**Kick-off memo: automatic milk analyser**

Dairy and food laboratories still run much of their milk chemistry by hand. They need a benchtop photometric analyser that doses, mixes, warms and reads tests unattended, and also measures pH and conductivity. We will sell it from our laboratory catalogue, 300 a year. It is a premium product: dependable results come before cost, but tooling must suit that volume.

**Work**
- 150 tests an hour, with doses of 2 to 200 µL. A test of only 120 µL must be readable.
- At least eight wavelengths from 340 to 700 nm, as the test kits require.
- One loading holds 24 samples, 15 reagents, and cells, water and waste room for 300 tests. The room has no water supply or drain.
- Users add samples and cells during a run without disturbing tests already warming.
- Tests run at 37 °C, ready 15 minutes after a start at 20 °C. Reagents stay at 15 °C or below in a 25 °C room.

**What it must take**
- Plain 13 x 75 mm tubes and 20 mL vials, 24 mm across.
- The ten-cell strip our customers buy: 64 mm over its sprung end hooks, 30 high, 8.4 thick, cells at 5.6 pitch on thin webs. Light crosses the thickness, 7 mm inside.

**Place**
- Bench space 850 wide by 900 deep, also when opened. At most 700 high shut and 1,400 open.
- At most 100 kg, so that four people can lift it.
- 230 V, 250 W, an ordinary detachable mains lead, and USB type B to the laboratory's computer.
- IEC 61010-1. No hand may reach a moving drive, and spilt milk or water may not reach wiring.

We assemble and test in house and have a small machine shop. Outside suppliers cover castings, extrusions, sheet metal, all the common plastics processes, printing, springs, finishing, circuit boards and standard drive parts.

# The design

**Twenty-four seconds a test**

1. **One dosing needle is enough.** 150 tests an hour leave 24 s each. The needle visits reagent, sample, cell and wash well. A visit costs at most 2 x 140 mm at 250 mm/s plus 120° at 180°/s, or 1.8 s, so four take 7.2 s. Drawing and giving 200 µL at 295 µL/s adds 1.4 s. About 15 s remain for ramps, rinsing and settling. The load cases are a needle striking a cap, a jammed strip, a full set of vessels, and hands on the covers. The ram's bracket under a jam at 65 N, the rack carrier under full racks, and hood, lids and decks under a leaning hand, have still to be worked out before release.

**Reading a strip through its thickness**

2. **Strips are bent into a heated disc.** Light crosses the strip, so both its faces must stay clear. Nine straight strips end to end are 576 mm long and need twice that to pass a reader; the bench gives 850. A disc 230 across holds nine on a 106 mm radius and needs one axis. Its slots are 61.6 long at 74 mm of arc.

3. **A pusher feeds, a ram bends.** The pusher's 304 mm stroke holds 36 strips of 8.4, or 360 cells. The ram drives the front strip through a funnel into the disc. A later, longer stroke pushes the used strip out through the base plate into a bin.

4. **The light passes low.** The optical head straddles the disc's skirt with at least 1 mm each side. The top of the 2 mm beam is 3.8 above the cell's inner floor, so 7 x 3.9 x 3.8 = 104 µL covers it. The flash lamp and a twelve-seat wheel with ten filters stand on the floor, joined to the head by a fibre. A second detector watches the lamp.

**Bringing vessels to the needle**

5. **A cooled carousel carries six lift-out racks.** An overhead gantry could serve fixed trays, but it would hang drives over open vessels and block loading. Three racks hold 27 tubes and three hold 18 vials. The carousel's axis is 228 from the dispenser's. A 145 mm arm therefore reaches in to a radius of 83, and the innermost vessels stand at 90.

6. **Arm motors stay off the moving arms.** A lift riding on the swing would carry a 365 g motor and its leads above the milk. Instead a ball spline shaft turns and slides. The pH and conductivity arm has a second drive of the same parts, but for a stronger spring reel. Tube and leads run down the 6 mm bore to slack loops.

7. **The needle gives way.** Its tip, with a 0.5 mm bore, reaches down to 1 mm above a tube's inner floor. On a strike it slides 4 mm against 3 to 4.5 N and trips a sensor. That load on the longer 175 mm arm bends the 10 mm beam by 4.5 x 175³ / (3 x 69,000 x 1,667) = 0.07 mm.

**What each drive needs and has**

8. **Stepper drives.**
- Carousel: 2 kg at 0.1 m, brought to 120°/s in 0.3 s, needs 0.14 N m. Half of 0.55 N m through 80:16 teeth gives 1.4.
- Arm swing: 0.45 kg at 0.1 m, brought to 180°/s in 0.1 s, needs 0.14 N m. 64:16 gives 1.1.
- Arm lift: about 0.8 kg needs 8 N even without its spring reel. The belt gives 36 N.
- Disc: ½ x 1.9 x 0.115² = 0.0126 kg m². Driven direct at 0.15 N m it gains 12 rad/s² and moves one slot in about 0.6 s, with each change of torque spread over 0.09 s to limit ringing. The motor is rated 0.6 N m.
- Ram: 36 N, with 65 N at peak. The force to bend a strip must be measured.

9. **Four axes use copies of one bearing unit.** In each, two 6804 bearings sit 37 mm apart. A needle strike of 4.5 N at 175 mm loads each by 21 N, which is small for this size. The upper outer ring is fixed; the lower floats under a wave washer.

**One stiff plate above a wet bay**

10. **Carousel, disc, arms and optical head share one 10 mm aluminium plate.** A 2 mm folded steel deck would be cheaper, but the plate is 5³ / 3, about 42 times, as stiff as that sheet between its folds. Six posts carry it, each directly over a foot.

11. **Liquids sit low at the front.** The strip bin and the water and waste containers slide out on rails. Walls and a roof close their bay, and floor slots let spills out. Mains wiring runs in two earthed boxes and a conduit between them.

12. **One hood, two lids.** The hood uncovers the whole deck for service. Small locked lids give access to racks and cells. Opening a lid cuts the drives a hand can reach; disc and filter wheel have a separate feed and keep running. Two gas springs, 65 N each at full length, act 140 mm from the hinge. Pressed in by the shut hood they push about 30% harder and give 24 N m against about 20.5 of weight, so a latch keeps the hood shut, and once freed it rises lightly.

**Making 300 a year**

- Hood, lids and decks: vacuum-formed ABS, because a one-sided tool suits this volume. This asks for draft, rounded edges and routed openings.
- Floor, panels and brackets: laser-cut, folded sheet, mostly 2 mm, with one inside radius. Most are painted or zinc-plated steel; loader, mixer and rack carrier are stainless.
- Racks, arm covers, ram cover and lamp house: moulded ABS. The racks reach 900 of each kind a year; the covers have costly tools for 300. That doesn't yet suit the volume: they must be priced against sintered PA12, which needs no tools.
- Plate, disc, hubs and optical head: machined aluminium. The disc and optics are black anodised against stray light.
- Funnel, mixer housings and clamps: sintered PA12, without tools.
- Containers: rotationally moulded polyethylene.
- Bought: motors, belts, rails, splines, pumps, valve, lamp, cooler, supply and the pH and conductivity unit.

**Assembly and service**

1. Fit posts, feet, bay walls, supply, axis boards, lamp module and pumps to the floor.
2. Build the carousel, disc and arm drives into the plate on the bench, then lower it onto its posts.
3. Slide in the bay's roof, then add disc, carousel, loader, decks, mixer and arms.
4. Fit the rear panel with its controller, then cables and hoses.
5. Hang the hood, close the sides, slide in the containers, and teach positions.

The controller comes out through a door under the hood. The axis boards are reached behind the left side panel.

**Check against the brief**

- 150 tests an hour: to be tested; travel and metering take 9 of 24 s.
- Doses: 200 µL met, since 13 mm of a 5 mm piston is 255 µL. 2 µL is 0.1 mm of stroke, to be tested.
- 120 µL readable: 104 µL covers the beam with a flat surface; the meniscus is to be tested.
- Wavelengths: met, ten filters.
- Mixing: to be tested; a paddle stirs the cells and has its own wash well.
- pH and conductivity: to be tested; a bought unit on the second arm measures both.
- Loading: met for 27 samples, 18 reagents and 360 cells. Water and waste to be tested: each container holds about 4 L, or 13 mL a test.
- Vessels and strip: tubes and vials met, in seats 13.5 and 24.5 across; strip bending to be tested.
- Adding during a run: met for warming and reading, but dosing and mixing wait while a lid is open. Once a lid's button is pressed, the controller therefore starts no new test, unlocks the lid only when no warming test is about to need either, and flags any test that a lid left open delays; users may have to wait. Such a delay disturbs a warming test, so this need stays open: an inner guard must let needle and mixer work on, or the buyer be asked whether the delay may stand.
- 37 °C: to be tested. 1.9 kg x 900 x 17 K / 60 W is 8 minutes before losses. Reagents at 15 °C: to be tested.
- Size: met with the containers in, 750 x 701 x 620. With the hood open it is 1,205 high and takes 795 of depth. On its way up, the hood's front edge passes about 50 ahead of the shut front. Missed with the containers drawn clear of their rails: the strip bin then takes 1,015 of depth and a liquid container 913, against 900, and each about 95 more with the room that the open hood needs behind. They must be shortened, the bin at its front because its rear must stay under the waste chute, or the buyer asked whether they may pass the bench's edge.
- Mass: met, 85 kg.
- Supply and leads: 230 V, mains inlet and USB met. 250 W isn't shown yet; it rests on a limit in the controller. All 24 V feeds at their limits add up to about 290 W, before the supply's own loss; heater and cooler take 120 W of it, and the drives' two switched rails another 120 W. While either rail is on, the controller lets heater and cooler have 35 W together. With a supply at least 85% efficient, the mains input is then (170 + 35) / 0.85 = 241 W. That leaves 9 W on an estimated load, so the feeds' limits must be added up from the chosen parts, and the 35 W cut if they come out higher. Heater and cooler get their full 120 W only while both rails are off, as in warming up: 170 / 0.85 = 200 W. Both temperatures must be tested that way.
- IEC 61010-1, guarding and spills: to be tested.
- Cost: not costed.

Weak spots: the direct-driven disc rings after each move, by an estimated 0.12 mm at the cells. An encoder must therefore confirm position before needle, paddle, lamp or ram acts. One needle handles sample and reagent, so carry-over depends on rinsing. The light guide tolerates no bend tighter than 30 mm radius. The open hood needs about 100 mm behind the rear panel.

design.py (build123d, millimetres) builds the pieces and their assembly, and ends with product, the parts list, where each made piece names the folder of its shop programs. Its other words: bodies: what moves as one, the first standing still; joins: how the copies of a body hold; joints: a tree, each at 0 in the pose drawn; stops: copies that meet at the end of a range; loops: pins that close a linkage; couples: gears, screws, belts and cables; springs: their two ends; cables: drawn only; order: each copy with the way it comes from, and how far; show: about six seconds of the product at work; yearly: how many are made in a year; spec: the ratings, loads, sizes and flows of such a product; drives: what moves each axis; tools: tool points with their payload. Part 1 of 6:

FILE: design.py
"""Benchtop discrete photometric analyzer: one rack carousel, one dispenser, a nine-strip incubator and an electrode arm."""

import math
from contextlib import contextmanager
from functools import cache

from build123d import *


UP, DOWN, LEFT, RIGHT, FORE, AFT = (0, 0, 1), (0, 0, -1), (-1, 0, 0), (1, 0, 0), (0, -1, 0), (0, 1, 0)
CUT, KEEP = Mode.SUBTRACT, Mode.INTERSECT
SHEET = 2  # all folded steel; the inside radius equals the thickness
M3, M4, M5 = 3.4, 4.5, 5.5  # clearance holes; a hole of 3, 4, 5 or 6 is tapped


def tan(degrees):
    return math.tan(math.radians(degrees))


def polar(r, degrees, about=(0, 0)):
    return about[0] + r * math.cos(math.radians(degrees)), about[1] + r * math.sin(math.radians(degrees))


def ring(r, count, first=0, about=(0, 0)):
    return [polar(r, first + 360 * k / count, about) for k in range(count)]


def grid(us, vs):
    return [(u, v) for u in us for v in vs]


def square(pitch, about=(0, 0)):
    return shifted(grid((-pitch / 2, pitch / 2), (-pitch / 2, pitch / 2)), about)


def shifted(points, by):
    return [(u + by[0], v + by[1]) for u, v in points]


def mirrored(points):
    return [(side * u, v) for u, v in points for side in (-1, 1)]


def facing(origin, z_dir, x_dir=None):
    """A place whose z points along z_dir."""
    return Location(Plane(origin, x_dir=x_dir or (AFT if abs(Vector(z_dir).X) > 0.9 else RIGHT), z_dir=z_dir))


def spot(place, *point):
    return [round(v, 3) + 0 for v in (place * Pos(*point)).position]


def heading(place, way=UP):
    return [round(v, 5) + 0 for v in (place * Pos(*way)).position - place.position]


def plan(place, points, z=0):
    """Where points of a place lie in its parent's x and y."""
    return [tuple(spot(place, *point, z)[:2]) for point in points]


def turn(degrees):
    return Rot(0, 0, degrees)


FLIP, HOME = Rot(180, 0, 0), Location()


# ---- Features. Each works on the open BuildPart. Across X a point is (y, z), across Y (x, z), across Z (x, y).


def across(axis, start, end):
    return {"X": Plane.YZ.offset(start), "Y": Plane.XZ.offset(-end), "Z": Plane.XY.offset(start)}[axis]


def outline(corners):
    """A flat face through the corners; a third number rounds that corner."""
    with BuildSketch() as shape:
        area = sum(a[0] * b[1] - a[1] * b[0] for a, b in zip(corners, [*corners[1:], corners[0]]))
        Polygon(*[c[:2] for c in (corners if area > 0 else corners[::-1])], align=None)
        for u, v, r in (c for c in corners if len(c) > 2 and c[2]):
            fillet(shape.vertices().sort_by_distance((u, v, 0))[0], r)
    return shape.sketch


def prism(shape, axis, start, end, mode=Mode.ADD):
    plane = across(axis, start, end)
    extrude(plane * (outline(shape) if isinstance(shape, list) else shape), amount=end - start, dir=plane.z_dir, mode=mode)


def oblong(u0, u1, v0, v1, r=0):
    return [(u0, v0, r), (u1, v0, r), (u1, v1, r), (u0, v1, r)]


def block(x0, x1, y0, y1, z0, z1, mode=Mode.ADD, r=0):
    prism(oblong(x0, x1, y0, y1, r), "Z", z0, z1, mode)


def rod(d, start, end, at=((0, 0),), axis="Z", mode=Mode.ADD):
    with BuildSketch() as rounds:
        with Locations(*at):
            Circle(d / 2)
    prism(rounds.sketch, axis, start, end, mode)


def holes(d, start, end, at=((0, 0),), axis="Z"):
    rod(d, start, end, at, axis, CUT)


def slots(width, length, start, end, at, angle=0, axis="Z"):
    with BuildSketch() as openings:
        with Locations(*at):
            SlotOverall(length, width, rotation=angle)
    prism(openings.sketch, axis, start, end, CUT)


def turned(profile, mode=Mode.ADD, at=(0, 0)):
    """Revolves a profile of (radius, z) about an upright axis."""
    revolve(Pos(*at) * Plane.XZ.location * outline(profile), Axis((*at, 0), UP), mode=mode)


def folded(path, axis, start, end, t=SHEET):
    """A bent strip. The path is one of its faces; the metal lies to the left of it."""
    points = [Vector(*p) for p in path]
    ways = [(b - a).normalized() for a, b in zip(points, points[1:])]
    near, far = [], []
    for point, before, after in zip(points, [ways[0], *ways], [*ways, ways[-1]]):
        mitre = (before + after) / (1 + before.dot(after))
        other, bend = point + Vector(-mitre.Y, mitre.X) * t, round(before.cross(after).Z, 6)
        near.append((point.X, point.Y, bend and (2 * t if bend > 0 else t)))
        far.append((other.X, other.Y, bend and (t if bend > 0 else 2 * t)))
    prism(near + far[::-1], axis, start, end)


def tapered(r0, r1, length):
    """Two circles, the second length along x, and what lies between their tangents."""
    lean = math.degrees(math.acos((r0 - r1) / length))
    first, second = [polar(r0, side * lean) for side in (1, -1)], [polar(r1, side * lean, (length, 0)) for side in (1, -1)]
    with BuildSketch() as shape:
        with BuildLine():
            ThreePointArc(first[0], (-r0, 0), first[1])
            Line(first[1], second[1])
            ThreePointArc(second[1], (length + r1, 0), second[0])
            Line(second[0], first[0])
        make_face()
    return shape.sketch


def sector(r0, r1, angle, inset, r):
    """A ring's sector about the x axis, its sides moved in by inset and its corners rounded."""
    inner, outer = [angle / 2 - math.degrees(math.asin(inset / radius)) for radius in (r0, r1)]
    with BuildSketch() as shape:
        with BuildLine():
            ThreePointArc(polar(r0, inner), (r0, 0), polar(r0, -inner))
            Line(polar(r0, -inner), polar(r1, -outer))
            ThreePointArc(polar(r1, -outer), (r1, 0), polar(r1, outer))
            Line(polar(r1, outer), polar(r0, inner))
        make_face()
        if r:
            fillet(shape.vertices(), r)
    return shape.sketch


def hexagon(flats, start, end, mode=Mode.ADD):
    prism(ring(flats / math.sqrt(3), 6), "Z", start, end, mode)


def coil(wire, outer, fitted_length, **_):
    with BuildPart() as spring:
        rod(outer, 0, fitted_length)
        holes(outer - 2 * wire, 0, fitted_length)
    return spring.part


# ---- Hood, window and lids

WIDTH, FRONT, REAR, HEIGHT = 750, -350, 344, 620
HOOD_WALL, HOOD_LOW, HOOD_REAR_LOW = 5, 247, 520
BOW, FRONT_DRAFT, SIDE_DRAFT = 1700, 3, 2.5  # the front is an arc of radius BOW in plan
BOW_CENTRE = (0, FRONT + BOW)
TOP_R, TOP_CENTRE = 3000, (740, -2388)  # the sloping top is an arc seen from the side
CREASE_R, EDGE_R = 36, 14
SWEEP = [(-400, HOOD_LOW), (-180, HOOD_LOW, 120), (-20, 440, 300), (300, HOOD_REAR_LOW, 150), (400, HOOD_REAR_LOW)]  # lower edge of the sides
LID_MID, LID_W, LID_GAP, LID_WALL = -20, 225, 3, 3
LID_LOW, LID_REAR, LID_SET_BACK, LID_LEAN, LID_CORNER_R = 307, -97, 19, 9, 6
RECESS, RECESS_HALF, RECESS_REAR = 26, LID_W + 2, -87
RECESS_DRAFT, RECESS_Z, RECESS_RIM_R, HOLLOW_R = 1.2, 350, 11, 6
LEDGE_Z, LEDGE_SLOPE = 284, 20  # 16 are left under a lid's edge for a fingertip
TOWER_HALF, TOWER_FOOT, TOWER_SLOPE, TOWER_REAR, TOWER_DRAFT = 312, (-90, 493), 52, 322, 4
TOWER_BROW_R, TOWER_EDGE_R = 130, 26
WINDOW_T, WINDOW_REAR, WINDOW_LAP = 3, 150, 14
TOWER_TOP = HEIGHT - WINDOW_T
TOWER_BROW = TOWER_FOOT[0] + (TOWER_TOP - TOWER_FOOT[1]) / tan(TOWER_SLOPE)
TRIM_TILT = 40  # the lids are formed and trimmed along a direction that leans forward from upright by this angle
TRIM_VIEW = Location((0, 0, 0), (TRIM_TILT, 0, 0))
STRIP_SIDE, STRIP_MID, HATCH_LOW, HATCH_REAR = 28, 28, 312, -125  # what stays of the recess's floor beside and between the openings
BUTTON_D, BUTTON_DISH, BUTTON_BACK = 12, 17, 13
LOCK_ZS, LOCK_PITCH, CATCH_X, CATCH_T, LID_SWITCH_X, LID_SWITCH_Z = (340, 360), 16, 32, 6, 14, 322
HINGE_XS, HINGE_HOLES, HINGE_KNUCKLE = (-230, 230), (-20, 0, 20), 3.5
HINGE_AXIS = (REAR + HINGE_KNUCKLE, HOOD_REAR_LOW - 2.5)
HINGE_REACH = 19
LID_HINGE_Y, LID_HINGE_XS, LID_PIVOT = -117, (14, 212), (14, -9)


def top_z(y, depth=0):
    return TOP_CENTRE[1] + math.sqrt((TOP_R - depth) ** 2 - (y - TOP_CENTRE[0]) ** 2)


def on_top(x, y):
    """On the sloping top, z pointing out of it."""
    return facing((x, y, top_z(y)), (0, y - TOP_CENTRE[0], top_z(y) - TOP_CENTRE[1]))


def front_r(z):
    return BOW - (z - HOOD_LOW) * tan(FRONT_DRAFT)


def lid_r(z):
    return front_r(LID_LOW) - LID_SET_BACK + (z - LID_LOW) * tan(LID_LEAN)


def on_front(x, r, z, lean):
    """On a surface that runs round the bow at radius r; z points out of it and rises by lean."""
    out = Vector(x, -math.sqrt(r * r - x * x), 0) / r
    return facing(Vector(*BOW_CENTRE, z) + out * r, out + Vector(0, 0, tan(lean)), (-out.Y, out.X, 0))


def side_x(z, depth=0):
    return WIDTH / 2 - (z - HOOD_LOW) * tan(SIDE_DRAFT) - depth / math.cos(math.radians(SIDE_DRAFT))


def seen(y, z, axis):
    """Where a point lies, up the trimming view or along it."""
    return spot(TRIM_VIEW.inverse(), 0, y, z)[axis]


BUTTON_PLACES = [on_front(LID_MID + side * LID_W / 2, front_r(LEDGE_Z) - BUTTON_BACK, LEDGE_Z + BUTTON_BACK * tan(LEDGE_SLOPE), 90 - LEDGE_SLOPE) for side in (-1, 1)]
LOCK_PLACES = [on_front(LID_MID, front_r(z) - RECESS, z, FRONT_DRAFT) for z in LOCK_ZS]
LID_SWITCH_PLACES = [on_front(LID_MID + side * LID_SWITCH_X, front_r(LID_SWITCH_Z) - RECESS, LID_SWITCH_Z, FRONT_DRAFT) for side in (-1, 1)]
LID_HINGE_PLACES = [on_top(LID_MID + side * x, LID_HINGE_Y) for side in (-1, 1) for x in LID_HINGE_XS]
LID_HINGE_HOLES = [(0, -10), (0, 1)]
HINGE_LEAF = facing((0, REAR, HOOD_REAR_LOW), (0, 1, tan(SIDE_DRAFT)))  # the hood's rear wall; y points down it
HINGE_LEAF_HOLES = [(x + dx, 2.5 - HINGE_REACH) for x in HINGE_XS for dx in HINGE_HOLES]


def lid_outlines(side):
    """A lid's top in the trimming view, and its front square to that view: the lower edge follows the bow."""
    x0, x1 = sorted(LID_MID + side * x for x in (LID_GAP / 2, LID_W))
    low = [(x, seen(BOW_CENTRE[1] - math.sqrt(lid_r(LID_LOW) ** 2 - x * x), LID_LOW, 2)) for x in (x0, (x0 + x1) / 2, x1)]
    with BuildSketch() as front:
        with BuildLine():
            ThreePointArc(*low)
            Polyline(low[2], (x1, 600), (x0, 600), low[0])
        make_face()
        fillet(front.vertices(), LID_CORNER_R)
    return outline(oblong(x0, x1, -200, seen(LID_REAR, top_z(LID_REAR), 1), LID_CORNER_R)), front.sketch


HATCH_XS = [sorted(LID_MID + side * x for x in (STRIP_MID, RECESS_HALF - STRIP_SIDE)) for side in (-1, 1)]
HATCH_PLANS, HATCH_FRONTS = [oblong(*xs, -400, HATCH_REAR, 8) for xs in HATCH_XS], [oblong(*xs, HATCH_LOW, 600, 8) for xs in HATCH_XS]
WINDOW_OPENING = oblong(LID_MID - LID_W + WINDOW_LAP, LID_MID + LID_W - WINDOW_LAP, TOWER_FOOT[0] + 20, WINDOW_REAR - WINDOW_LAP, 12)


@cache
def slope(depth, radius=front_r):
    """The bowed front and the sloping top with the crease between them, depth under the skin."""
    with BuildPart() as mass:
        rod(2 * (TOP_R - depth), -400, 400, [TOP_CENTRE], "X")
        block(-390, 390, -420, 420, 150, 700, KEEP)
        turned([(0, 100), (radius(100) - depth, 100), (radius(720) - depth, 720), (0, 720)], KEEP, BOW_CENTRE)
        fillet(min((e for e in mass.edges() if abs(e.center().X) < 100 and e.center().Z > 300), key=lambda e: e.center().Y), CREASE_R - depth)
    return mass.part


def tower_side(depth):
    """The tower seen from the side."""
    low = 420
    with BuildSketch() as side:
        add(outline([(TOWER_BROW - (TOWER_TOP - low) / tan(TOWER_SLOPE), low), (TOWER_REAR + (TOWER_TOP - low) * tan(TOWER_DRAFT) - 3, low), (TOWER_REAR - 3, TOWER_TOP), (TOWER_BROW, TOWER_TOP, TOWER_BROW_R)]))
        if depth:
            offset(amount=-depth, kind=Kind.INTERSECTION)
    return side.sketch


def creased(part, edge):
    a, b = [face.normal_at(edge @ 0.5) for face in part.faces() if edge in face.edges()][:2]
    return a.get_angle(b) > 5


@cache
def hood_body(depth):
    """The hood as a solid, depth under its skin: at the wall's depth it is the forming tool."""
    low, high = 200 - depth, 660
    with BuildPart() as tower:
        prism(tower_side(depth), "X", -400, 400)
        half = [(TOWER_HALF - depth - (z - TOWER_FOOT[1]) * tan(TOWER_DRAFT), z) for z in (400, high)]
        prism([*[(LID_MID + x, z) for x, z in half], *[(LID_MID - x, z) for x, z in half[::-1]]], "Y", -400, 400, KEEP)
        fillet([e for e in tower.edges() if e.bounding_box().max.Z > 450 and (abs(e.center().X - LID_MID) > 280 or e.center().Y > 300)], TOWER_EDGE_R - depth)
    with BuildPart() as recess:
        back = [(RECESS_REAR + depth + (z - TOWER_FOOT[1]) * tan(RECESS_DRAFT), z) for z in (260, high)]
        prism([(-420, 260), *back, (-420, high)], "X", -400, 400)
        half = [(RECESS_HALF + depth + (z - RECESS_Z) * tan(RECESS_DRAFT), z) for z in (250, high + 10)]
        prism([*[(LID_MID + x, z) for x, z in half], *[(LID_MID - x, z) for x, z in half[::-1]]], "Y", -430, 0, KEEP)
        add(slope(RECESS + depth), mode=CUT)
        z, r = LEDGE_Z - depth / math.cos(math.radians(LEDGE_SLOPE)), front_r(LEDGE_Z)
        turned([(r - 60, 180), (r + 120, 180), (r + 120, z - 120 * tan(LEDGE_SLOPE)), (r - 60, z + 60 * tan(LEDGE_SLOPE))], CUT, BOW_CENTRE)
        fillet([e for e in recess.edges() if e.center().Y > -410 and e.center().Z < high - 1 and creased(recess.part, e)], HOLLOW_R + depth)
    with BuildPart() as body:
        prism([(side_x(low, depth), low), (side_x(high, depth), high), (-side_x(high, depth), high), (-side_x(low, depth), low)], "Y", -410, 410)
        rear = [(REAR - depth / math.cos(math.radians(SIDE_DRAFT)) - (z - HOOD_REAR_LOW) * tan(SIDE_DRAFT), z) for z in (160, 680)]
        prism([*rear, (-415, 680), (-415, 160)], "X", -400, 400, KEEP)
        add(slope(depth), mode=KEEP)
        fillet([e for e in body.edges() if e.bounding_box().max.Z > low + 1 and (abs(e.center().X) > 340 or e.center().Y > 320)], EDGE_R - depth)
        add(tower.part)
        fillet(body.edges(Select.NEW), HOLLOW_R + depth)
        add(recess.part, mode=CUT)
        fillet(body.edges(Select.NEW), RECESS_RIM_R - depth)
    return body.part


@cache
def make_hood():
    with BuildPart() as hood:
        add(hood_body(0))
        add(hood_body(HOOD_WALL), mode=CUT)
        prism([*SWEEP, (400, 100), (-400, 100)], "X", -400, 400, CUT)
        prism(WINDOW_OPENING, "Z", TOWER_FOOT[1], HEIGHT, CUT)
        for above, ahead in zip(HATCH_PLANS, HATCH_FRONTS):
            with BuildPart(mode=CUT):
                prism(above, "Z", 300, 500)
                prism(ahead, "Y", -380, 0, KEEP)
        with Locations(*BUTTON_PLACES):
            CounterSinkHole(BUTTON_D / 2, BUTTON_DISH / 2, 12, 90)
        with Locations(*[place * Pos(x, 0, -3) for place in LOCK_PLACES + LID_SWITCH_PLACES for x in (-LOCK_PITCH / 2, LOCK_PITCH / 2)], *[place * Pos(*p, -RECESS - 3) for place in LID_HINGE_PLACES for p in LID_HINGE_HOLES]):
            Cylinder(M3 / 2, 12, mode=CUT)
        with Locations(*[HINGE_LEAF * Pos(*p, -3) for p in HINGE_LEAF_HOLES], *[leg * Pos(*p, 3) for leg in SPRING_LEGS for p in BRACKET_HOLES]):
            Cylinder(M4 / 2, 12, mode=CUT)
    return hood.part


def make_window():
    """Tinted acrylic, bent hot over the tower's brow and bonded round its edge."""
    foot = (RECESS_REAR, TOWER_FOOT[1] + (RECESS_REAR - TOWER_FOOT[0]) * tan(TOWER_SLOPE))
    with BuildPart() as window:
        prism(tower_side(-WINDOW_T), "X", LID_MID - LID_W, LID_MID + LID_W)
        prism(tower_side(0), "X", -400, 400, CUT)
        prism([polar(20, TOWER_SLOPE + 90, foot), polar(20, TOWER_SLOPE - 90, foot), (WINDOW_REAR, 560), (WINDOW_REAR, 660), (-100, 660)], "X", -400, 400, KEEP)
    return window.part


def lid(side):
    top, front = lid_outlines(side)
    with BuildPart() as below:
        block(-400, 400, -200, 0, 100, 500)
        prism(front, "Y", -200, 0, CUT)
    with BuildPart() as panel:
        add(slope(0, lid_r))
        add(slope(LID_WALL, lid_r), mode=CUT)
        add(TRIM_VIEW * below.part, mode=CUT)
        extrude(TRIM_VIEW * Pos(0, 0, 380) * top, amount=200, mode=KEEP)
    return panel.part


def make_cuvette_lid():
    return lid(-1)


def make_rack_lid():
    return lid(1)


CATCH_LOW, CATCH_HIGH, CATCH_REACH, BOLT_DEPTH = 330, 368, 40, 10


def lid_inside_y(x, z):
    return BOW_CENTRE[1] - math.sqrt((lid_r(z) - LID_WALL) ** 2 - x * x)


def make_lid_catch():
    """Bonded inside a lid; the lock's bolt enters one of its eyes. Its origin is the lower end of the bonded edge."""
    high = CATCH_HIGH - CATCH_LOW
    with BuildPart() as catch:
        prism([(0, 0), (CATCH_REACH, 0, 6), (CATCH_REACH, high, 6), (-high * tan(LID_LEAN), high)], "X", -CATCH_T / 2, CATCH_T / 2)
        chamfer([edge for edge in catch.edges() if abs(edge.center().X) > 1 and edge.center().Y > 0], 2)  # leads the bolt's bevel in
        bolts = [(place * Pos(0, 0, -HOOD_WALL - BOLT_DEPTH)).position for place in LOCK_PLACES]
        holes(8, -CATCH_T, CATCH_T, [(round(b.Y - lid_inside_y(LID_MID, CATCH_LOW), 1), round(b.Z - CATCH_LOW, 1)) for b in bolts], "X")
    return catch.part


BRACKET_W, BRACKET_L, BRACKET_H, BRACKET_EYE, BRACKET_FOOT = 32, 60, 44, 14, 14
BRACKET_LEG, BRACKET_HOLES = Rot(0, 90 - SIDE_DRAFT, 0), grid([17], (-20, 20))


def make_hood_bracket():
    """A channel bonded inside the hood's side: it rests on a buffer, or carries a gas spring and is then screwed through as well. Its origin is the bonded upper corner."""
    bonded = BRACKET_H - 10
    with BuildPart() as bracket:
        folded([(bonded * tan(SIDE_DRAFT), -bonded), (0, 0), (-BRACKET_W, 0), (-BRACKET_W, SHEET - BRACKET_H), (-BRACKET_W - BRACKET_FOOT, SHEET - BRACKET_H)], "Y", -BRACKET_L / 2, BRACKET_L / 2)
        holes(M5, -BRACKET_W, SHEET - BRACKET_W, [(0, -BRACKET_EYE)], "X")
        with Locations(Pos(0, 0, -BRACKET_EYE) * Rot(0, 90 - SIDE_DRAFT, 0)):
            Cylinder(6, 10, mode=CUT)  # the latch's pivot and its key pass here
        with Locations(*[BRACKET_LEG * Pos(*p) for p in BRACKET_HOLES]):
            Cylinder(NUT_HOLE / 2, 10, mode=CUT)
        holes(3, -BRACKET_W, SHEET - BRACKET_W, shifted(LATCH_POSTS[1:], (0, -BRACKET_EYE)), "X")
    return bracket.part


HINGE_PLATE_T = 4


def make_hinge_plate():
    """Backs a hinge inside the hood's rear wall."""
    with BuildPart() as plate:
        block(-35, 35, -11, 11, 0, HINGE_PLATE_T, r=3)
        holes(4, 0, HINGE_PLATE_T, grid(HINGE_HOLES, [0]))
    return plate.part


LATCH_DROP, LATCH_T, LATCH_EYE, LATCH_SWING, KEEPER_D = 26, 3, 6.3, 28, 8.5
LATCH_POSTS, POST_NECK, LATCH_SPRING_X = grid((-13, 21), [-13]), 3, 7.5  # on the latch and on its bracket
LATCH_SPRING = dict(wire=1, outer=7, active_coils=16, free_length=27, fitted_length=LATCH_POSTS[1][0] - LATCH_POSTS[0][0] - POST_NECK)  # 3 to 7 N at the handle


def make_hood_latch():
    """A spring draws it under the keeper, until its tail meets the bracket; lifting the handle at its front frees it. Its origin is the pivot."""
    hook, throat, roof = -LATCH_DROP - KEEPER_D / 2 - 0.3, -KEEPER_D / 2 - 0.3, BRACKET_EYE - 1.575 * SHEET  # tail and heel meet the bracket's bend
    heel = (roof - 20 * math.sin(math.radians(LATCH_SWING))) / math.cos(math.radians(LATCH_SWING))
    with BuildPart() as latch:
        prism([(18, roof), (-5, 7, 4), (-20, heel), (-20, -20, 3), (-44, -26, 3), (-44, -35, 3), (-4, -39.6, 0.8), (3, hook - 0.7), (3, hook), (throat, hook), (throat, -16, 2), (8, -8, 3), (18, 3, 3)], "X", 0, LATCH_T)
        holes(LATCH_EYE, 0, LATCH_T, axis="X")
        holes(3, 0, LATCH_T, LATCH_POSTS[:1], "X")
    return latch.part


def make_latch_spring():
    return coil(**LATCH_SPRING)


# ---- Containers

TANK_W, TANK_LOW, TANK_HIGH, TANK_FRONT, TANK_R, TANK_WALL = 132, 46, 201, -298, 14, 3.5
TANK_L, BIN_L, TANK_PITCH = 300, 402, 140
GROOVE_Z, GROOVE_H, GROOVE_DEEP, GROOVE_R = 96, 14, 18, 6
TROUGH_W, TROUGH_DEEP, TROUGH_FROM, TANK_PORT = 64, 16, 34, 70
FILLER_D, FILLER_Y = 30, TANK_L - 50
BIN_MOUTH = oblong(-48, 48, 30, BIN_L - 15, 10)


@cache
def container_body(length, depth, trough):
    """Its origin lies under the middle of the front."""
    half = TANK_W / 2 - depth
    with BuildPart() as side:
        with BuildSketch(Plane.YZ.offset(-half)):
            add(outline([(14, TANK_LOW), (length, TANK_LOW), (length, TANK_HIGH), (0, TANK_HIGH), (0, GROOVE_Z - 8, 30)]))
            if depth:
                offset(amount=-depth, kind=Kind.INTERSECTION)
        extrude(amount=2 * half)
        fillet([e for e in side.edges() if not (abs(e.center().X) < 1 and TANK_LOW + 10 < e.center().Z < TANK_HIGH - 10)], TANK_R - depth)
        lip = [(half + 5, GROOVE_H + 6), (half, GROOVE_H + 6), (half, GROOVE_H / 2 + depth, GROOVE_R - depth), (half - GROOVE_DEEP, GROOVE_H / 2 + depth, GROOVE_R + depth)]
        groove = [(x, GROOVE_Z + up * z, *r) for up in (1, -1) for x, z, *r in lip[::up]]
        for hand in (-1, 1):
            prism([(hand * x, *rest) for x, *rest in groove], "Y", -1, length + 1, CUT)
    with BuildPart() as body:
        add(side.part)
        if trough:
            with BuildPart(mode=CUT) as dip:
                block(-TROUGH_W / 2 - depth, TROUGH_W / 2 + depth, TROUGH_FROM - depth, length + 60, TANK_HIGH - TROUGH_DEEP - depth, TANK_HIGH + 20, r=26 + depth)
                fillet(dip.faces().sort_by(Axis.Z)[0].edges(), 12 + depth)
    return body.part


@cache
def make_liquid_container():
    with BuildPart() as tank:
        add(container_body(TANK_L, 0, True))
        add(container_body(TANK_L, TANK_WALL, True), mode=CUT)
        holes(12, TANK_HIGH - 30, TANK_HIGH, [(0, TANK_PORT)])
        holes(FILLER_D, TANK_HIGH - 30, TANK_HIGH, [(0, FILLER_Y)])
        holes(2, TANK_HIGH - 30, TANK_HIGH, [(0, TANK_PORT + 30)])  # vent
    return tank.part


def make_cuvette_bin():
    with BuildPart() as tub:
        add(container_body(BIN_L, 0, False))
        add(container_body(BIN_L, TANK_WALL, False), mode=CUT)
        prism(BIN_MOUTH, "Z", TANK_HIGH - 10, TANK_HIGH + 1, CUT)
    return tub.part


BASE_X, BASE_FRONT, FLOOR, RIM_TOP, BAY_X, BAY_END = 360, -270, 15, 45, 212, -100
FLOOR_TOP, INNER_X, PANEL_TOP = FLOOR + SHEET, BASE_X - SHEET, HOOD_REAR_LOW - 5
PLATE_LOW, PLATE_TOP, PLATE_X, PLATE_FRONT, PLATE_REAR = 230, 240, 355, -265, 340
POSTS, POST_D = mirrored([(338, y) for y in (-190, 40, 318)]), 16
EDGE_BREAK = 0.3  # the chamfer on the rims and slots of floor, sides, rear and bay roof, which are drawn square
RIM_SCREW_Z, NUT_HOLE = 33, 5.4  # the hole takes an M4 self-clinching nut
SIDE_TO_CHEEK, SIDE_TO_FLOOR, SIDE_TO_REAR = grid([-252], (60, 210)), grid((-150, 80, 280), [RIM_SCREW_Z]), grid([330], (90, 290, 480))
REAR_TO_FLOOR, HINGE_TO_REAR = grid((-300, -100, 100, 300), [RIM_SCREW_Z]), [(x, HINGE_AXIS[1] - HINGE_REACH) for x, _ in HINGE_LEAF_HOLES]
CHEEK_TO_TAB, CHEEK_TO_FLOOR, CHEEK_TO_PLATE = grid([227], (88, 102)), grid([227], (-220, -115, -15)), grid([199], (-245, -115))
MAIN_SWITCH, SWITCH_CUT, CHEEK_EARTH_STUD = (-310, 85), (22.2, 30.2), (-232, 108)
TANK_XS, TANK_LENGTHS = (-TANK_PITCH, 0, TANK_PITCH), (BIN_L, TANK_L, TANK_L)
CRADLE_HALF, CRADLE_LIP, CRADLE_RAIL, CRADLE_YS, CRADLE_HOLES = 69.5, 57, GROOVE_H - 2, (-262, -26), grid((-40, 40), (-235, -50))
BACKSTOP_H, BACKSTOP_HOLES = 68, grid((-30, 30), [-14])
BACKSTOPS = [Pos(x, TANK_FRONT + length, FLOOR_TOP) for x, length in zip(TANK_XS, TANK_LENGTHS)]
SUPPLY_LIFT = 10
SUPPLY, SUPPLY_HOLES = Pos(-45, 268, FLOOR_TOP + SUPPLY_LIFT), grid((-75, 75), (-25, 25))
INLET, INLET_CUT, USB_PORT, USB_D = (130, 85), (27.5, 32), (130, 150), 16
REAR_EARTH_STUDS = {"inlet": (98, 104), "supply": (82, 104), "cheek": (66, 104), "floor": (155, 104), "plate": (310, 190)}  # one lead each
FLOOR_EARTH_STUD, PLATE_EARTH_STUD, FAN, FAN_PITCH = (155, 265), (342, 240), (240, 130), 71.5
DRIVE_PANEL, DRIVE_FOOT_HOLES, AXIS_BOARDS, CONTROLLER = facing((-268, -100, FLOOR_TOP), LEFT, FORE), grid((-60, 60), [-16]), grid([0], (48, 103, 158)), (244, 412)
REAR_SCREWS = grid((-175, -50), (330, 410))
AXIS_BOARD_SIZE, CONTROLLER_SIZE, BOARD_MARGIN, BOARD_T, BOARD_LIFT, CLINCH_D = (136, 52), (136, 140), 4.5, 1.6, 6, 4.2
BAY_WALL_YS, BAY_WALL_STEP, BAY_INSIDE, ROOF_Z = (124, 22), -70, BAY_X - 0.5, 203  # the wall behind the bin, and behind the two containers
ROOF_DROP = PLATE_LOW - ROOF_Z - SHEET
APRON_XS, APRON_REAR, APRON_TOP, APRON_GAP = (-320, 300), BASE_FRONT - 4, HOOD_LOW - 4, 5  # it ends short of the latch's handle
BAY_WALL_HOLES, ROOF_POSTS = grid((-190, -95), [BAY_WALL_YS[0] + 16]) + grid((-40, 75, 190), [BAY_WALL_YS[1] + 16]), grid((-TANK_PITCH / 2, TANK_PITCH / 2), (-235, 0))  # the heads of the roof's screws stand between the containers
SPILL_SLOTS = [(TANK_XS[0], BAY_WALL_YS[0] - 9), *grid(TANK_XS[1:], [BAY_WALL_YS[1] - 9])]
LEVEL_X, LEVEL_ZS, LEVEL_NOSE, LEVEL_HOLES, HOSE_WAY = 35, {"waste": 165, "water": 68}, 12, grid((-13, 13), [0]), (-40, 168)
LEVEL_SWITCHES, BAY_WAYS = [(x + LEVEL_X, z) for x, z in zip(TANK_XS[1:], LEVEL_ZS.values())], [(x + HOSE_WAY[0], HOSE_WAY[1]) for x in TANK_XS[1:]]
SUPPLY_COVER_Y, SUPPLY_COVER_XS, SUPPLY_COVER_TOP, SUPPLY_COVER_HOLES = 200, (-165, 44), 72, grid((-140, 10), [186])
BOX_TOP, BOX_LIP, BOX_INSET, SEAL_W, SEAL_GAP = 122, 14, 5, 10, 2  # of both boxes round the mains; a 3 thick sponge strip is squeezed in the gap
MAINS_BOX_XS, MAINS_BOX_FRONT, MAINS_BOX_HOLES, FEED_WAY = (36, 166), 195, [(64, 183), *grid([179], (220, 300))], (248, 95)
SWITCH_BOX_XS, SWITCH_BOX_REAR, SWITCH_BOX_HOLES = (-342, -BAY_X), -205, grid((-305, -265), [-192])
CONDUIT_D, CONDUIT_BORE, CONDUIT_R, CONDUIT_Z, CONDUIT_XS, CONDUIT_Y = 16, 13, 30, 38, (-231, 104), 163
CONDUIT_WAY = [(CONDUIT_XS[0], SWITCH_BOX_REAR - 13), *grid(CONDUIT_XS, [CONDUIT_Y]), (CONDUIT_XS[1], MAINS_BOX_FRONT + 13)]
CONDUIT_CLIPS, CLIP_FLOOR = {0: grid(CONDUIT_XS[:1], (12, 80)), 90: grid((-170, -60, 50), [CONDUIT_Y])}, 4  # by the angle at which they stand
DUCT_XS, DUCT_YS, DUCT_TOP, DUCT_HOLES = (218, 312), (-163, -57), 154, grid([326], (-140, -80))
CHANNEL_XS, CHANNEL_PLUG_Y, MOTOR_PLUG_X, SENSOR_PLUG_X, AXIS_FEED, PIN_H = (-42, -14, 14, 42), -20, -6, 7.5, (-42, 20), 6
AXIS_PLUGS = {"encoder": (-63, -5), "end sensor": (62, -9), "strip sensor": (62, 3)}
CONTROLLER_PLUGS = {
    **{name: (x, -62) for name, x in (("supply", -49), ("hood switch", -34), ("axis board 1", -1.5), ("axis board 2", 23.5), ("axis board 3", 43.5), ("fan", -24))},
    **{name: (x, 63) for name, x in (("heater", -49), ("cooler", -34), ("waste pump", -19), ("wash pump", -4), ("valve", 6), ("paddle", 16), ("cuvette lid bolt", 26), ("rack lid bolt", 36), ("lamp", 51))},
    **{name: (-59, y) for name, y in (("cuvette lid button", 33), ("rack lid button", 18), ("reader", 3), ("USB", -12))},
    **{name: (x, -17) for name, x in (("cuvette lid switch", -14), ("rack lid switch", 1))},
    **{name: (61, y) for name, y in (("main detector", 48), ("reference detector", 33), ("level", 20), ("dispenser crash", 8), ("electrode crash", -7), ("waste level", -22), ("water level", -37), ("electrode", -52))},
}
ANGLE_HOLES, ANGLE_EYE = grid([-16], (-8, 8)), 16


def board_holes(size, about=(0, 0)):
    return shifted(grid(*[(BOARD_MARGIN - side / 2, side / 2 - BOARD_MARGIN) for side in size]), about)


AXIS_POSTS, CONTROLLER_POSTS = [p for at in AXIS_BOARDS for p in board_holes(AXIS_BOARD_SIZE, at)], board_holes(CONTROLLER_SIZE, CONTROLLER)


def window_in(at, size, start, end, axis):
    prism(oblong(at[0] - size[0] / 2, at[0] + size[0] / 2, at[1] - size[1] / 2, at[1] + size[1] / 2), axis, start, end, CUT)


def floor_nuts():
    """Where something is screwed down on the floor."""
    under_containers = [p for x, stop in zip(TANK_XS, BACKSTOPS) for p in shifted(CRADLE_HOLES, (x, 0)) + plan(stop, BACKSTOP_HOLES)]
    mains = [*SUPPLY_COVER_HOLES, *MAINS_BOX_HOLES, *SWITCH_BOX_HOLES, *CONDUIT_CLIPS[0], *CONDUIT_CLIPS[90], FLOOR_EARTH_STUD]
    return [*mirrored(CHEEK_TO_FLOOR), *under_containers, *[p for _, points in FLOOR_FEET for p in points], *BAY_WALL_HOLES, *DUCT_HOLES, *mains]


def make_floor_pan():
    rear, tab = REAR - SHEET, BASE_FRONT + SHEET
    with BuildPart() as pan:
        block(-INNER_X + 6, INNER_X - 6, BASE_FRONT + 8, rear - 6, FLOOR, FLOOR_TOP)
        folded([(-INNER_X, RIM_TOP), (-INNER_X, FLOOR), (INNER_X, FLOOR), (INNER_X, RIM_TOP)], "Y", -232, rear - 6)
        folded([(0, FLOOR), (rear, FLOOR), (rear, RIM_TOP)], "X", -INNER_X + 6, INNER_X - 6)
        folded([(BASE_FRONT, RIM_TOP), (BASE_FRONT, FLOOR), (0, FLOOR)], "X", 1 - BAY_X, BAY_X - 1)
        for x, _ in mirrored(CHEEK_TO_TAB[:1]):
            folded([(tab, 112), (tab, FLOOR), (0, FLOOR)], "X", x - 10, x + 10)
        holes(NUT_HOLE, tab, tab + SHEET, mirrored(CHEEK_TO_TAB), "Y")
        holes(NUT_HOLE, -BASE_X, BASE_X, SIDE_TO_FLOOR, "X")
        holes(NUT_HOLE, rear - SHEET, rear, REAR_TO_FLOOR, "Y")
        holes(NUT_HOLE, FLOOR, FLOOR_TOP, floor_nuts())
        holes(M4, FLOOR, FLOOR_TOP, plan(SUPPLY, SUPPLY_HOLES))
        holes(M5, FLOOR, FLOOR_TOP, POSTS)
        slots(6, 60, FLOOR, FLOOR_TOP, grid([274], range(-152, -60, 14)))  # the cooler's air intake
        slots(6, 80, FLOOR, FLOOR_TOP, SPILL_SLOTS)  # a spill leaves here, ahead of the bay wall
    return pan.part


def cheek(with_switch, wall_y):
    """The right cheek with its side of the bay."""
    with BuildPart() as panel:
        folded([(BAY_X + 4, BASE_FRONT), (INNER_X, BASE_FRONT), (INNER_X, -238)], "Z", FLOOR, PLATE_TOP + 2)
        folded([(BAY_X, BAY_END), (BAY_X, BASE_FRONT), (BAY_X + 30, BASE_FRONT)], "Z", FLOOR_TOP + 6, PLATE_LOW - 6)
        block(BAY_X, BAY_X + SHEET, BAY_END, wall_y + 6, FLOOR_TOP + 6, ROOF_Z + SHEET)
        folded([(BAY_X - 24, PLATE_LOW - SHEET), (BAY_X, PLATE_LOW - SHEET), (BAY_X, ROOF_Z)], "Y", -258, BAY_END)
        folded([(BAY_X, ROOF_Z), (BAY_X, FLOOR_TOP), (BAY_X + 26, FLOOR_TOP)], "Y", -258, 0)
        holes(NUT_HOLE, INNER_X - SHEET, INNER_X, SIDE_TO_CHEEK, "X")
        holes(M4, BASE_FRONT, BASE_FRONT + SHEET, CHEEK_TO_TAB, "Y")
        holes(M4, FLOOR_TOP, FLOOR_TOP + SHEET, CHEEK_TO_FLOOR)
        holes(M4, PLATE_LOW - SHEET, PLATE_LOW, CHEEK_TO_PLATE)
        if with_switch:
            window_in((-MAIN_SWITCH[0], MAIN_SWITCH[1]), SWITCH_CUT, BASE_FRONT, BASE_FRONT + SHEET, "Y")
            holes(NUT_HOLE, BAY_X, BAY_X + SHEET, [CHEEK_EARTH_STUD], "X")
    return panel.part


def make_right_cheek():
    return cheek(False, BAY_WALL_YS[1])


def make_left_cheek():
    with BuildPart() as panel:
        add(mirror(cheek(True, BAY_WALL_YS[0]), Plane.YZ, mode=Mode.PRIVATE))
    return panel.part


def make_side_panel():
    top = [(y, z - (HOOD_REAR_LOW - PANEL_TOP), r) for y, z, r in SWEEP[1:-1]]
    with BuildPart() as panel:
        prism([(BASE_FRONT + 4, FLOOR), (BASE_FRONT + 4, top[0][1]), *top, (REAR, PANEL_TOP, 2), (REAR, FLOOR, 2)], "X", 0, SHEET)
        folded([(-13, BASE_FRONT - SHEET), (SHEET, BASE_FRONT - SHEET), (SHEET, BASE_FRONT + 8)], "Z", FLOOR, top[0][1])  # laps round the cheek's corner
        holes(M4, 0, SHEET, SIDE_TO_CHEEK + SIDE_TO_FLOOR + SIDE_TO_REAR, "X")
        slots(11, 36, 0, SHEET, [(-215, 105)], axis="X")
    return panel.part


def make_left_side_panel():
    with BuildPart() as panel:
        add(mirror(make_side_panel(), Plane.YZ, mode=Mode.PRIVATE))
    return panel.part


def make_rear_panel():
    inside = REAR - SHEET
    with BuildPart() as panel:
        block(-INNER_X + 4, INNER_X - 4, inside, REAR, FLOOR, PANEL_TOP - 8)
        folded([(REAR, FLOOR), (REAR, PANEL_TOP), (REAR - 20, PANEL_TOP)], "X", -INNER_X + 8, INNER_X - 8)  # takes the hinges' push
        folded([(INNER_X, 318), (INNER_X, REAR), (-INNER_X, REAR), (-INNER_X, 318)], "Z", RIM_TOP + 2, PANEL_TOP - 8)
        holes(NUT_HOLE, -BASE_X, BASE_X, SIDE_TO_REAR, "X")
        holes(M4, inside, REAR, REAR_TO_FLOOR + square(FAN_PITCH, FAN), "Y")
        holes(NUT_HOLE, inside, REAR, [*REAR_EARTH_STUDS.values(), *REAR_SCREWS, *HINGE_TO_REAR], "Y")
        holes(CLINCH_D, inside, REAR, CONTROLLER_POSTS, "Y")
        holes(USB_D, inside, REAR, [USB_PORT], "Y")
        window_in(INLET, INLET_CUT, inside, REAR, "Y")
        for dz in range(-32, 33, 8):
            slots(5, round(2 * math.sqrt(38**2 - dz**2)), inside, REAR, [(FAN[0], FAN[1] + dz)], axis="Y")
        slots(5, 60, inside, REAR, grid(range(-280, -20, 12), [130]), 90, "Y")
    return panel.part


def post(length, thread, deep):
    with BuildPart() as bar:
        rod(POST_D, 0, length)
        holes(thread, 0, deep)
        holes(thread, length - deep, length)
    return bar.part


POST_THREAD, TRACK_POST_THREAD = (5, 16), (4, 10)


def make_frame_post():
    return post(PLATE_LOW - FLOOR_TOP, *POST_THREAD)


def make_container_cradle():
    """Its rails fill a container's side grooves, so that it can't tip as it is drawn out."""
    top = GROOVE_Z + GROOVE_H / 2
    ledge = top - CRADLE_RAIL + SHEET
    side = [(CRADLE_HALF, FLOOR_TOP), (CRADLE_HALF, ledge), (CRADLE_LIP, ledge), (CRADLE_LIP, top)]
    with BuildPart() as cradle:
        folded([*[(-x, z) for x, z in side[::-1]], *side], "Y", *CRADLE_YS)
        holes(M4, FLOOR_TOP, FLOOR_TOP + SHEET, CRADLE_HOLES)
    return cradle.part


def make_container_stop():
    with BuildPart() as stop:
        folded([(-24, 0), (SHEET, 0), (SHEET, BACKSTOP_H)], "X", -50, 50)
        holes(LEVEL_NOSE + 6, 0, SHEET, [(LEVEL_X, LEVEL_ZS["water"] - FLOOR_TOP)], "Y")
        holes(M4, 0, SHEET, BACKSTOP_HOLES)
    return stop.part


def make_bay_wall():
    """With the cheeks and the roof it shuts the bay: hands and splashes reach no drive and no wire."""
    (left, right), step = BAY_WALL_YS, BAY_WALL_STEP
    with BuildPart() as wall:
        folded([(-BAY_INSIDE, left + 14), (-BAY_INSIDE, left), (step, left), (step, right), (BAY_INSIDE, right), (BAY_INSIDE, right + 14)], "Z", FLOOR_TOP + 6, ROOF_Z)
        for y, x0, x1 in ((left, -BAY_INSIDE, step), (right, step, BAY_INSIDE)):
            folded([(y, ROOF_Z), (y, FLOOR_TOP), (y + 26, FLOOR_TOP)], "X", x0 + 6, x1 - 6)
        holes(M4, FLOOR_TOP, FLOOR_TOP + SHEET, BAY_WALL_HOLES)
        for d, points in ((BUSHING_D, BAY_WAYS), (LEVEL_NOSE + 0.5, LEVEL_SWITCHES), (M4, [p for at in LEVEL_SWITCHES for p in shifted(LEVEL_HOLES, at)])):
            holes(d, right, right + SHEET, points, "Y")
    return wall.part


def make_bay_roof():
    """Its apron shuts the hood's overhang from below, so that no finger reaches the pusher's belt."""
    left, right = [y + SHEET for y in BAY_WALL_YS]
    front = PLATE_FRONT - 1 - SHEET
    (x, y1), (_, y0), (beside, _) = OVERFLOWS
    with BuildPart() as roof:
        prism([(-BAY_INSIDE, 0), (BAY_INSIDE, 0), (BAY_INSIDE, right), (BAY_WALL_STEP + SHEET, right, 2), (BAY_WALL_STEP + SHEET, left, 4), (-BAY_INSIDE, left)], "Z", ROOF_Z, ROOF_Z + SHEET)
        folded([(APRON_REAR, APRON_TOP - SHEET), (front, APRON_TOP - SHEET), (front, ROOF_Z), (0, ROOF_Z)], "X", -BAY_INSIDE, BAY_INSIDE)
        with BuildSketch() as apron:
            add(outline(oblong(*APRON_XS, FRONT, APRON_REAR)))
            with Locations(BOW_CENTRE):
                Circle(BOW - HOOD_WALL - APRON_GAP, mode=KEEP)
            fillet(apron.vertices(), 6)
        prism(apron.sketch, "Z", APRON_TOP - SHEET, APRON_TOP)
        block(beside - 6, DROP[0] + 41, DROP[1] - 15, DROP[1] + 16, ROOF_Z, ROOF_Z + SHEET, CUT, 2)  # the chute and one overflow end over it
        block(x - 6, x + 6, y0 - 6, y1 + 6, ROOF_Z, ROOF_Z + SHEET, CUT, 4)  # the other two overflows
        holes(M4, ROOF_Z, ROOF_Z + SHEET, ROOF_POSTS)
    return roof.part


def make_drive_panel():
    """Carries the axis boards in the dry left compartment; with the side panel off, every plug and screw lies open."""
    with BuildPart() as panel:
        folded([(188, 0), (0, 0), (0, -26)], "X", -75, 75)
        holes(CLINCH_D, -SHEET, 0, AXIS_POSTS)
        holes(M4, 0, SHEET, DRIVE_FOOT_HOLES, "Y")
    return panel.part


def make_supply_cover():
    """A drip roof over the power supply; its lip stands inside the mains box."""
    y, top, (x0, x1) = SUPPLY_COVER_Y, SUPPLY_COVER_TOP, SUPPLY_COVER_XS
    with BuildPart() as cover:
        folded([(y - 24, FLOOR_TOP), (y, FLOOR_TOP), (y, top), (REAR - 8, top)], "X", x0, x1 - BOX_INSET)
        folded([(0, top), (x1, top), (x1, top + BOX_LIP)], "Y", y + BOX_INSET, REAR - 8)
        holes(M4, FLOOR_TOP, FLOOR_TOP + SHEET, SUPPLY_COVER_HOLES)
    return cover.part


def make_mains_box():
    """Shuts the inlet, the earth studs and the supply's terminals off from hoses and leads; its lip is sealed to the rear panel."""
    (x0, x1), front, lip, foot = MAINS_BOX_XS, MAINS_BOX_FRONT, REAR - 2 * SHEET - SEAL_GAP, FLOOR_TOP + SHEET
    eave, tab = SUPPLY_COVER_TOP + SHEET + 1, MAINS_BOX_HOLES[0][0]
    with BuildPart() as box:
        folded([(x1 + 22, foot), (x1, foot), (x1, BOX_TOP), (x0, BOX_TOP), (x0, eave)], "Y", front + BOX_INSET, lip + SHEET - BOX_INSET)
        folded([(lip, BOX_TOP + BOX_LIP), (lip, BOX_TOP), (front, BOX_TOP), (front, FLOOR_TOP + BOX_INSET)], "X", x0 + BOX_INSET, x1 - BOX_INSET)
        folded([(front, eave), (front, foot), (front - 20, foot)], "X", tab - 14, tab + 14)
        holes(BUSHING_D, front, front + SHEET, [(CONDUIT_XS[1], CONDUIT_Z)], "Y")
        holes(BUSHING_D, x1 - SHEET, x1, [FEED_WAY], "X")
        holes(M4, FLOOR_TOP, foot, MAINS_BOX_HOLES)
    return box.part


def make_switch_box():
    """Shuts the main switch's tabs into the left cheek's corner; its lip is sealed to the cheek."""
    (x0, x1), rear, lip, foot = SWITCH_BOX_XS, SWITCH_BOX_REAR, BASE_FRONT + 2 * SHEET + SEAL_GAP, FLOOR_TOP + SHEET
    low, ((first, _), (last, _)) = FLOOR_TOP + BOX_INSET, SWITCH_BOX_HOLES
    with BuildPart() as box:
        folded([(rear, low), (rear, BOX_TOP), (lip, BOX_TOP), (lip, BOX_TOP + BOX_LIP)], "X", x0 + BOX_INSET, x1 - BOX_INSET)
        folded([(first, BOX_TOP), (x0, BOX_TOP), (x0, low)], "Y", lip - SHEET + BOX_INSET, rear - BOX_INSET)
        folded([(rear + 22, foot), (rear, foot), (rear, CONDUIT_Z)], "X", first - 12, last + 12)
        holes(BUSHING_D, rear - SHEET, rear, [(CONDUIT_XS[0], CONDUIT_Z)], "Y")
        holes(M4, FLOOR_TOP, foot, SWITCH_BOX_HOLES)
    return box.part


def make_cooler_duct():
    """Leads fresh air from the floor's slots up to the cooler's fan."""
    (x0, x1), (y0, y1) = DUCT_XS, DUCT_YS
    with BuildPart() as duct:
        folded([(x0, y0), (x1, y0), (x1, y1), (x0, y1)], "Z", FLOOR_TOP + 6, DUCT_TOP)
        folded([(x1 - SHEET, DUCT_TOP), (x1 - SHEET, FLOOR_TOP), (x1 + 24, FLOOR_TOP)], "Y", y0 + 6, y1 - 6)
        holes(M4, FLOOR_TOP, FLOOR_TOP + SHEET, DUCT_HOLES)
    return duct.part


def make_anchor_angle():
    """Holds a gas spring's foot, or the latch's keeper."""
    with BuildPart() as angle:
        folded([(-25, 0), (SHEET, 0), (SHEET, ANGLE_EYE + 8)], "Y", -16, 16)
        holes(M4, 0, SHEET, ANGLE_HOLES)
        holes(M5, 0, SHEET, [(0, ANGLE_EYE)], "X")
    return angle.part


CAGE_XS, CAGE_FRONT, CAGE_TOP = (166, 322), 268, 510
CAGE_HOLES, DOOR_ZS = grid((186, 302), [CAGE_FRONT - 12]), (322, 502)
DOOR_HOLES = grid((186, 302), (DOOR_ZS[0] + 8, DOOR_ZS[1] - 8))

def make_electronics_cover():
    (x0, x1), rear = CAGE_XS, REAR - SHEET - 0.5
    with BuildPart() as cover:
        folded([(x0, rear), (x0, CAGE_FRONT), (x1, CAGE_FRONT), (x1, rear)], "Z", PLATE_TOP + 6, CAGE_TOP - 6)
        folded([(rear - 5, CAGE_TOP), (CAGE_FRONT, CAGE_TOP), (CAGE_FRONT, PLATE_TOP + SHEET), (CAGE_FRONT - 22, PLATE_TOP + SHEET)], "X", x0 + 4, x1 - 4)
        holes(M4, PLATE_TOP, PLATE_TOP + SHEET, CAGE_HOLES)
        prism(oblong(CAGE_FRONT + 10, rear - 14, PLATE_TOP, PLATE_TOP + 34, 4), "X", x0, x0 + SHEET, CUT)  # the deck's cables enter here
        prism(oblong(rear - 52, rear + 6, CAGE_TOP - 50, CAGE_TOP, 4), "X", x0, x0 + SHEET, CUT)  # the hood's here
        prism(oblong(rear - 52, rear - 22, 360, 400, 4), "X", x0, x0 + SHEET, CUT)  # and the mixer's here
        prism(oblong(x0 + 8, x1 - 8, DOOR_ZS[0] + 16, DOOR_ZS[1] - 16, 4), "Y", CAGE_FRONT, CAGE_FRONT + SHEET, CUT)
        holes(NUT_HOLE, CAGE_FRONT, CAGE_FRONT + SHEET, DOOR_HOLES, "Y")
    return cover.part


def make_electronics_door():
    """With the hood open, the controller board is plugged, unscrewed and taken out through it."""
    with BuildPart() as door:
        prism(oblong(CAGE_XS[0] + 4, CAGE_XS[1] - 4, *DOOR_ZS, 3), "Y", CAGE_FRONT - SHEET, CAGE_FRONT)
        holes(M4, CAGE_FRONT - SHEET, CAGE_FRONT, DOOR_HOLES, "Y")
    return door.part


# ---- Bearing unit, shared by the carousel, the incubator and both arms

BEARING_BORE, BEARING_OD, BEARING_W, BEARING_RACE, BALL_D = 20, 32, 7, 23.8, 3.5
HOUSING_LOW, HOUSING_TOP, HOUSING_D, HOUSING_PILOT, HOUSING_FLANGE = 232, 276, 42, 40, (64, 5)
HOUSING_HOLES = ring(26, 3, 30)
BEARING_SEAT, RELIEF_D, RELIEF_LAP = BEARING_OD + 0.02, 19.6, 2  # the outer rings slide into H7 seats; the inner ones are pressed on k5
WAVE_RS, WAVE_T, WAVE_GAP, WAVE_BITE = (13.5, 15.8), 0.3, 1.5, 0.2  # the wave washer over the lower outer ring
SHOULDER_D, JOURNAL_LOW, PLAY, PRESS = 23.5, 207, 0.04, 0.01
SEAT_Z, SEAT_D, SPIGOT_D, SPIGOT_H, SLIP_RING_BORE = 281, 56, 30, 6, 10
SEAT_HOLES = ring(22, 3, 90)
DOWEL_D, DOWEL_L, DOWEL_R, DOWEL_TURN, DOWEL_OUT, DOWEL_PLAY = 4, 10, 22, 30, 3.5, 0.02  # ISO 2338; it clocks disc or hub in the spindle's notch
DOWEL = polar(DOWEL_R, DOWEL_TURN)
WHEEL_LOW, WHEEL_TOP, CODE_DISC_R, CODE_R, CODE_HOLES = 217, 229, 49, 46, ring(16, 3, 60)
WHEEL_SCREW_Z, JOURNAL_FLAT = (WHEEL_LOW + WHEEL_TOP) / 2, 9.5  # the set screws bear on this flat, which clocks the home mark


def make_bearing_housing():
    seat, bore, pilot, flange, body = BEARING_SEAT / 2, BEARING_OD / 2 - 1.5, (HOUSING_PILOT - PLAY) / 2, HOUSING_FLANGE[0] / 2, HOUSING_D / 2
    low, top, neck = HOUSING_LOW, HOUSING_TOP, PLATE_TOP + HOUSING_FLANGE[1]
    with BuildPart() as housing:
        turned([(seat + 0.5, low), (pilot - 0.5, low), (pilot, low + 0.5), (pilot, PLATE_TOP), (flange, PLATE_TOP), (flange, neck), (body, neck), (body, top - 0.5), (body - 0.5, top),
                (seat + 0.5, top), (seat, top - 0.5), (seat, top - BEARING_W), (bore, top - BEARING_W), (bore, low + BEARING_W + WAVE_GAP), (seat, low + BEARING_W + WAVE_GAP), (seat, low + 0.5)])
        holes(M4, PLATE_TOP, neck, HOUSING_HOLES)
    return housing.part


def journal():
    """From the lower end up to the shoulder on the upper bearing."""
    r, tight = BEARING_BORE / 2 - PRESS, (BEARING_BORE + PRESS) / 2
    return [(r - 0.5, JOURNAL_LOW), (r, JOURNAL_LOW + 0.5), (r, HOUSING_LOW), (tight, HOUSING_LOW + 0.5), (tight, HOUSING_TOP), (SHOULDER_D / 2, HOUSING_TOP), (SHOULDER_D / 2, HOUSING_TOP + 1)]


def journal_relief():
    """Between the two seats."""
    low, high, r = HOUSING_LOW + BEARING_W + RELIEF_LAP, HOUSING_TOP - BEARING_W - RELIEF_LAP, RELIEF_D / 2
    return [(r + 0.4, low - 1), (r, low + 1), (r, high - 1), (r + 0.4, high + 1)]


INNER_SPACER = (BEARING_BORE + 0.1, SHOULDER_D, HOUSING_TOP - HOUSING_LOW - 2 * BEARING_W)


def make_bearing_spacer():
    """Between the inner rings; the lower one is pressed up against it."""
    return make_ring(*INNER_SPACER)


def dowel_notch():
    with BuildSketch() as notch:
        with Locations(polar(DOWEL_R + 6, DOWEL_TURN)):
            SlotOverall(18, DOWEL_D + DOWEL_PLAY, rotation=DOWEL_TURN)
    return notch.sketch


def journal_flat():
    block(JOURNAL_FLAT, BEARING_BORE, -BEARING_BORE, BEARING_BORE, JOURNAL_LOW, WHEEL_TOP, CUT)


def make_spindle():
    spigot, top = (SPIGOT_D - PLAY) / 2, SEAT_Z + SPIGOT_H
    with BuildPart() as spindle:
        turned([(0, JOURNAL_LOW), *journal(), (SEAT_D / 2, HOUSING_TOP + 1), (SEAT_D / 2, SEAT_Z), (spigot, SEAT_Z), (spigot, top - 0.5), (spigot - 0.5, top), (0, top)])
        turned(journal_relief(), CUT)
        journal_flat()
        holes(SLIP_RING_BORE, top - 10, top)
        holes(4, HOUSING_TOP, SEAT_Z, SEAT_HOLES)
        prism(dowel_notch(), "Z", HOUSING_TOP, SEAT_Z, CUT)
    return spindle.part


def wheel_hub():
    """What pulleys and the code hub share: a boss under the lower bearing, the bore, a set screw and the code disc's holes."""
    rod(SHOULDER_D, WHEEL_TOP, HOUSING_LOW)
    holes(4, 0, 50, [(0, WHEEL_SCREW_Z)], "X")
    holes(BEARING_BORE, WHEEL_LOW, HOUSING_LOW)
    holes(3, WHEEL_LOW, WHEEL_TOP, CODE_HOLES)


def make_code_hub():
    with BuildPart() as hub:
        rod(44, WHEEL_LOW, WHEEL_TOP)
        wheel_hub()
    return hub.part


def code_blank(thick):
    rod(2 * CODE_DISC_R, -thick, 0)
    holes(BEARING_BORE + 0.3, -thick, 0)
    holes(M3, -thick, 0, CODE_HOLES)


def make_code_disc():
    """Eighteen slots count the steps; the wide one is home."""
    with BuildPart() as disc:
        code_blank(1)
        with PolarLocations(CODE_DISC_R, 18):
            Box(12, 2, 4, mode=CUT)
        block(CODE_DISC_R - 6, CODE_DISC_R + 1, -3, 3, -1, 0, CUT)
    return disc.part


VANE_TURN, VANE_EDGE, VANE_HUB_R, STOP_R, STOP_TAB = 80, -24, 26, 37, (10, 10)


def make_home_vane():
    """Half a disc: its edge is an arm's home, and light or dark says which way that lies. The tab, on +x, meets a buffer past each end of the swing."""
    wide, high = STOP_TAB
    with BuildPart() as vane:
        code_blank(SHEET)
        prism(turn(VANE_EDGE + 90) * sector(VANE_HUB_R, CODE_DISC_R + 1, 180, 0, 0), "Z", -SHEET, 0, CUT)
        folded([(VANE_HUB_R - 2, -SHEET), (STOP_R + SHEET / 2, -SHEET), (STOP_R + SHEET / 2, high)], "Y", -wide / 2, wide / 2)
    return vane.part


# ---- Slides. In a slide's own frame x runs along the rail, with home at 0, and z stands off its bracket

RAIL_W, RAIL_H, BLOCK_L, BLOCK_TOP, BLOCK_HOLES = 12, 8, 35, 13, grid((-7.5, 7.5), (-10, 10))
BLOCK_THREAD = 3.5  # the depth of the blind M3 holes in a size 12 miniature rail's block
CARRIAGE_TOP, BUFFER_D, BUFFER_H = BLOCK_TOP + SHEET, 8, 12
MOTOR_PITCH, MOTOR_PILOT, TAKE_UP = 31, 22, 3  # a belt is tensioned by sliding its motor in slots
BELT_PITCH, BELT_W, BELT_BACK, PINION = 3, 9, 1.2, 16
BELT_Y, BELT_Z, IDLER_X, FLAG_Y = 30, 2.7, 20, 48
CLAMP_HOLES, CLAMP_TEETH, PILOT_HOLE = grid([0], (18, 29)), 6, 2.3
SENSOR_HOLES = grid([10], (-8, 8))
BELT_SENSOR, SCREW_SENSOR = Pos(0, FLAG_Y) * turn(90), Pos(32, 0)
SCREW_TAB, SCREW_Z, SCREW_LEAD, SCREW_MOTOR_PITCH, NUT_BARREL, NUT_PITCH = 50, 30, 8, 26, 10.2, 18


def tooth_circle(teeth):
    """The outside diameter of an HTD 3M pulley."""
    return round(teeth * BELT_PITCH / math.pi - 0.76, 2)


def rail_holes(stroke):
    count = (stroke + BLOCK_L - 12) // 25 + 1
    return [(25 * (k - (count - 1) / 2) - stroke / 2, 0) for k in range(count)]


def buffer_points(stroke):
    reach = (BLOCK_L + BUFFER_D) / 2
    return [(reach, 0), (-stroke - reach, 0)]


def rail_seat(stroke, sensor):
    holes(3, -SHEET, 0, rail_holes(stroke) + plan(sensor, SENSOR_HOLES))
    holes(4, -SHEET, 0, buffer_points(stroke))
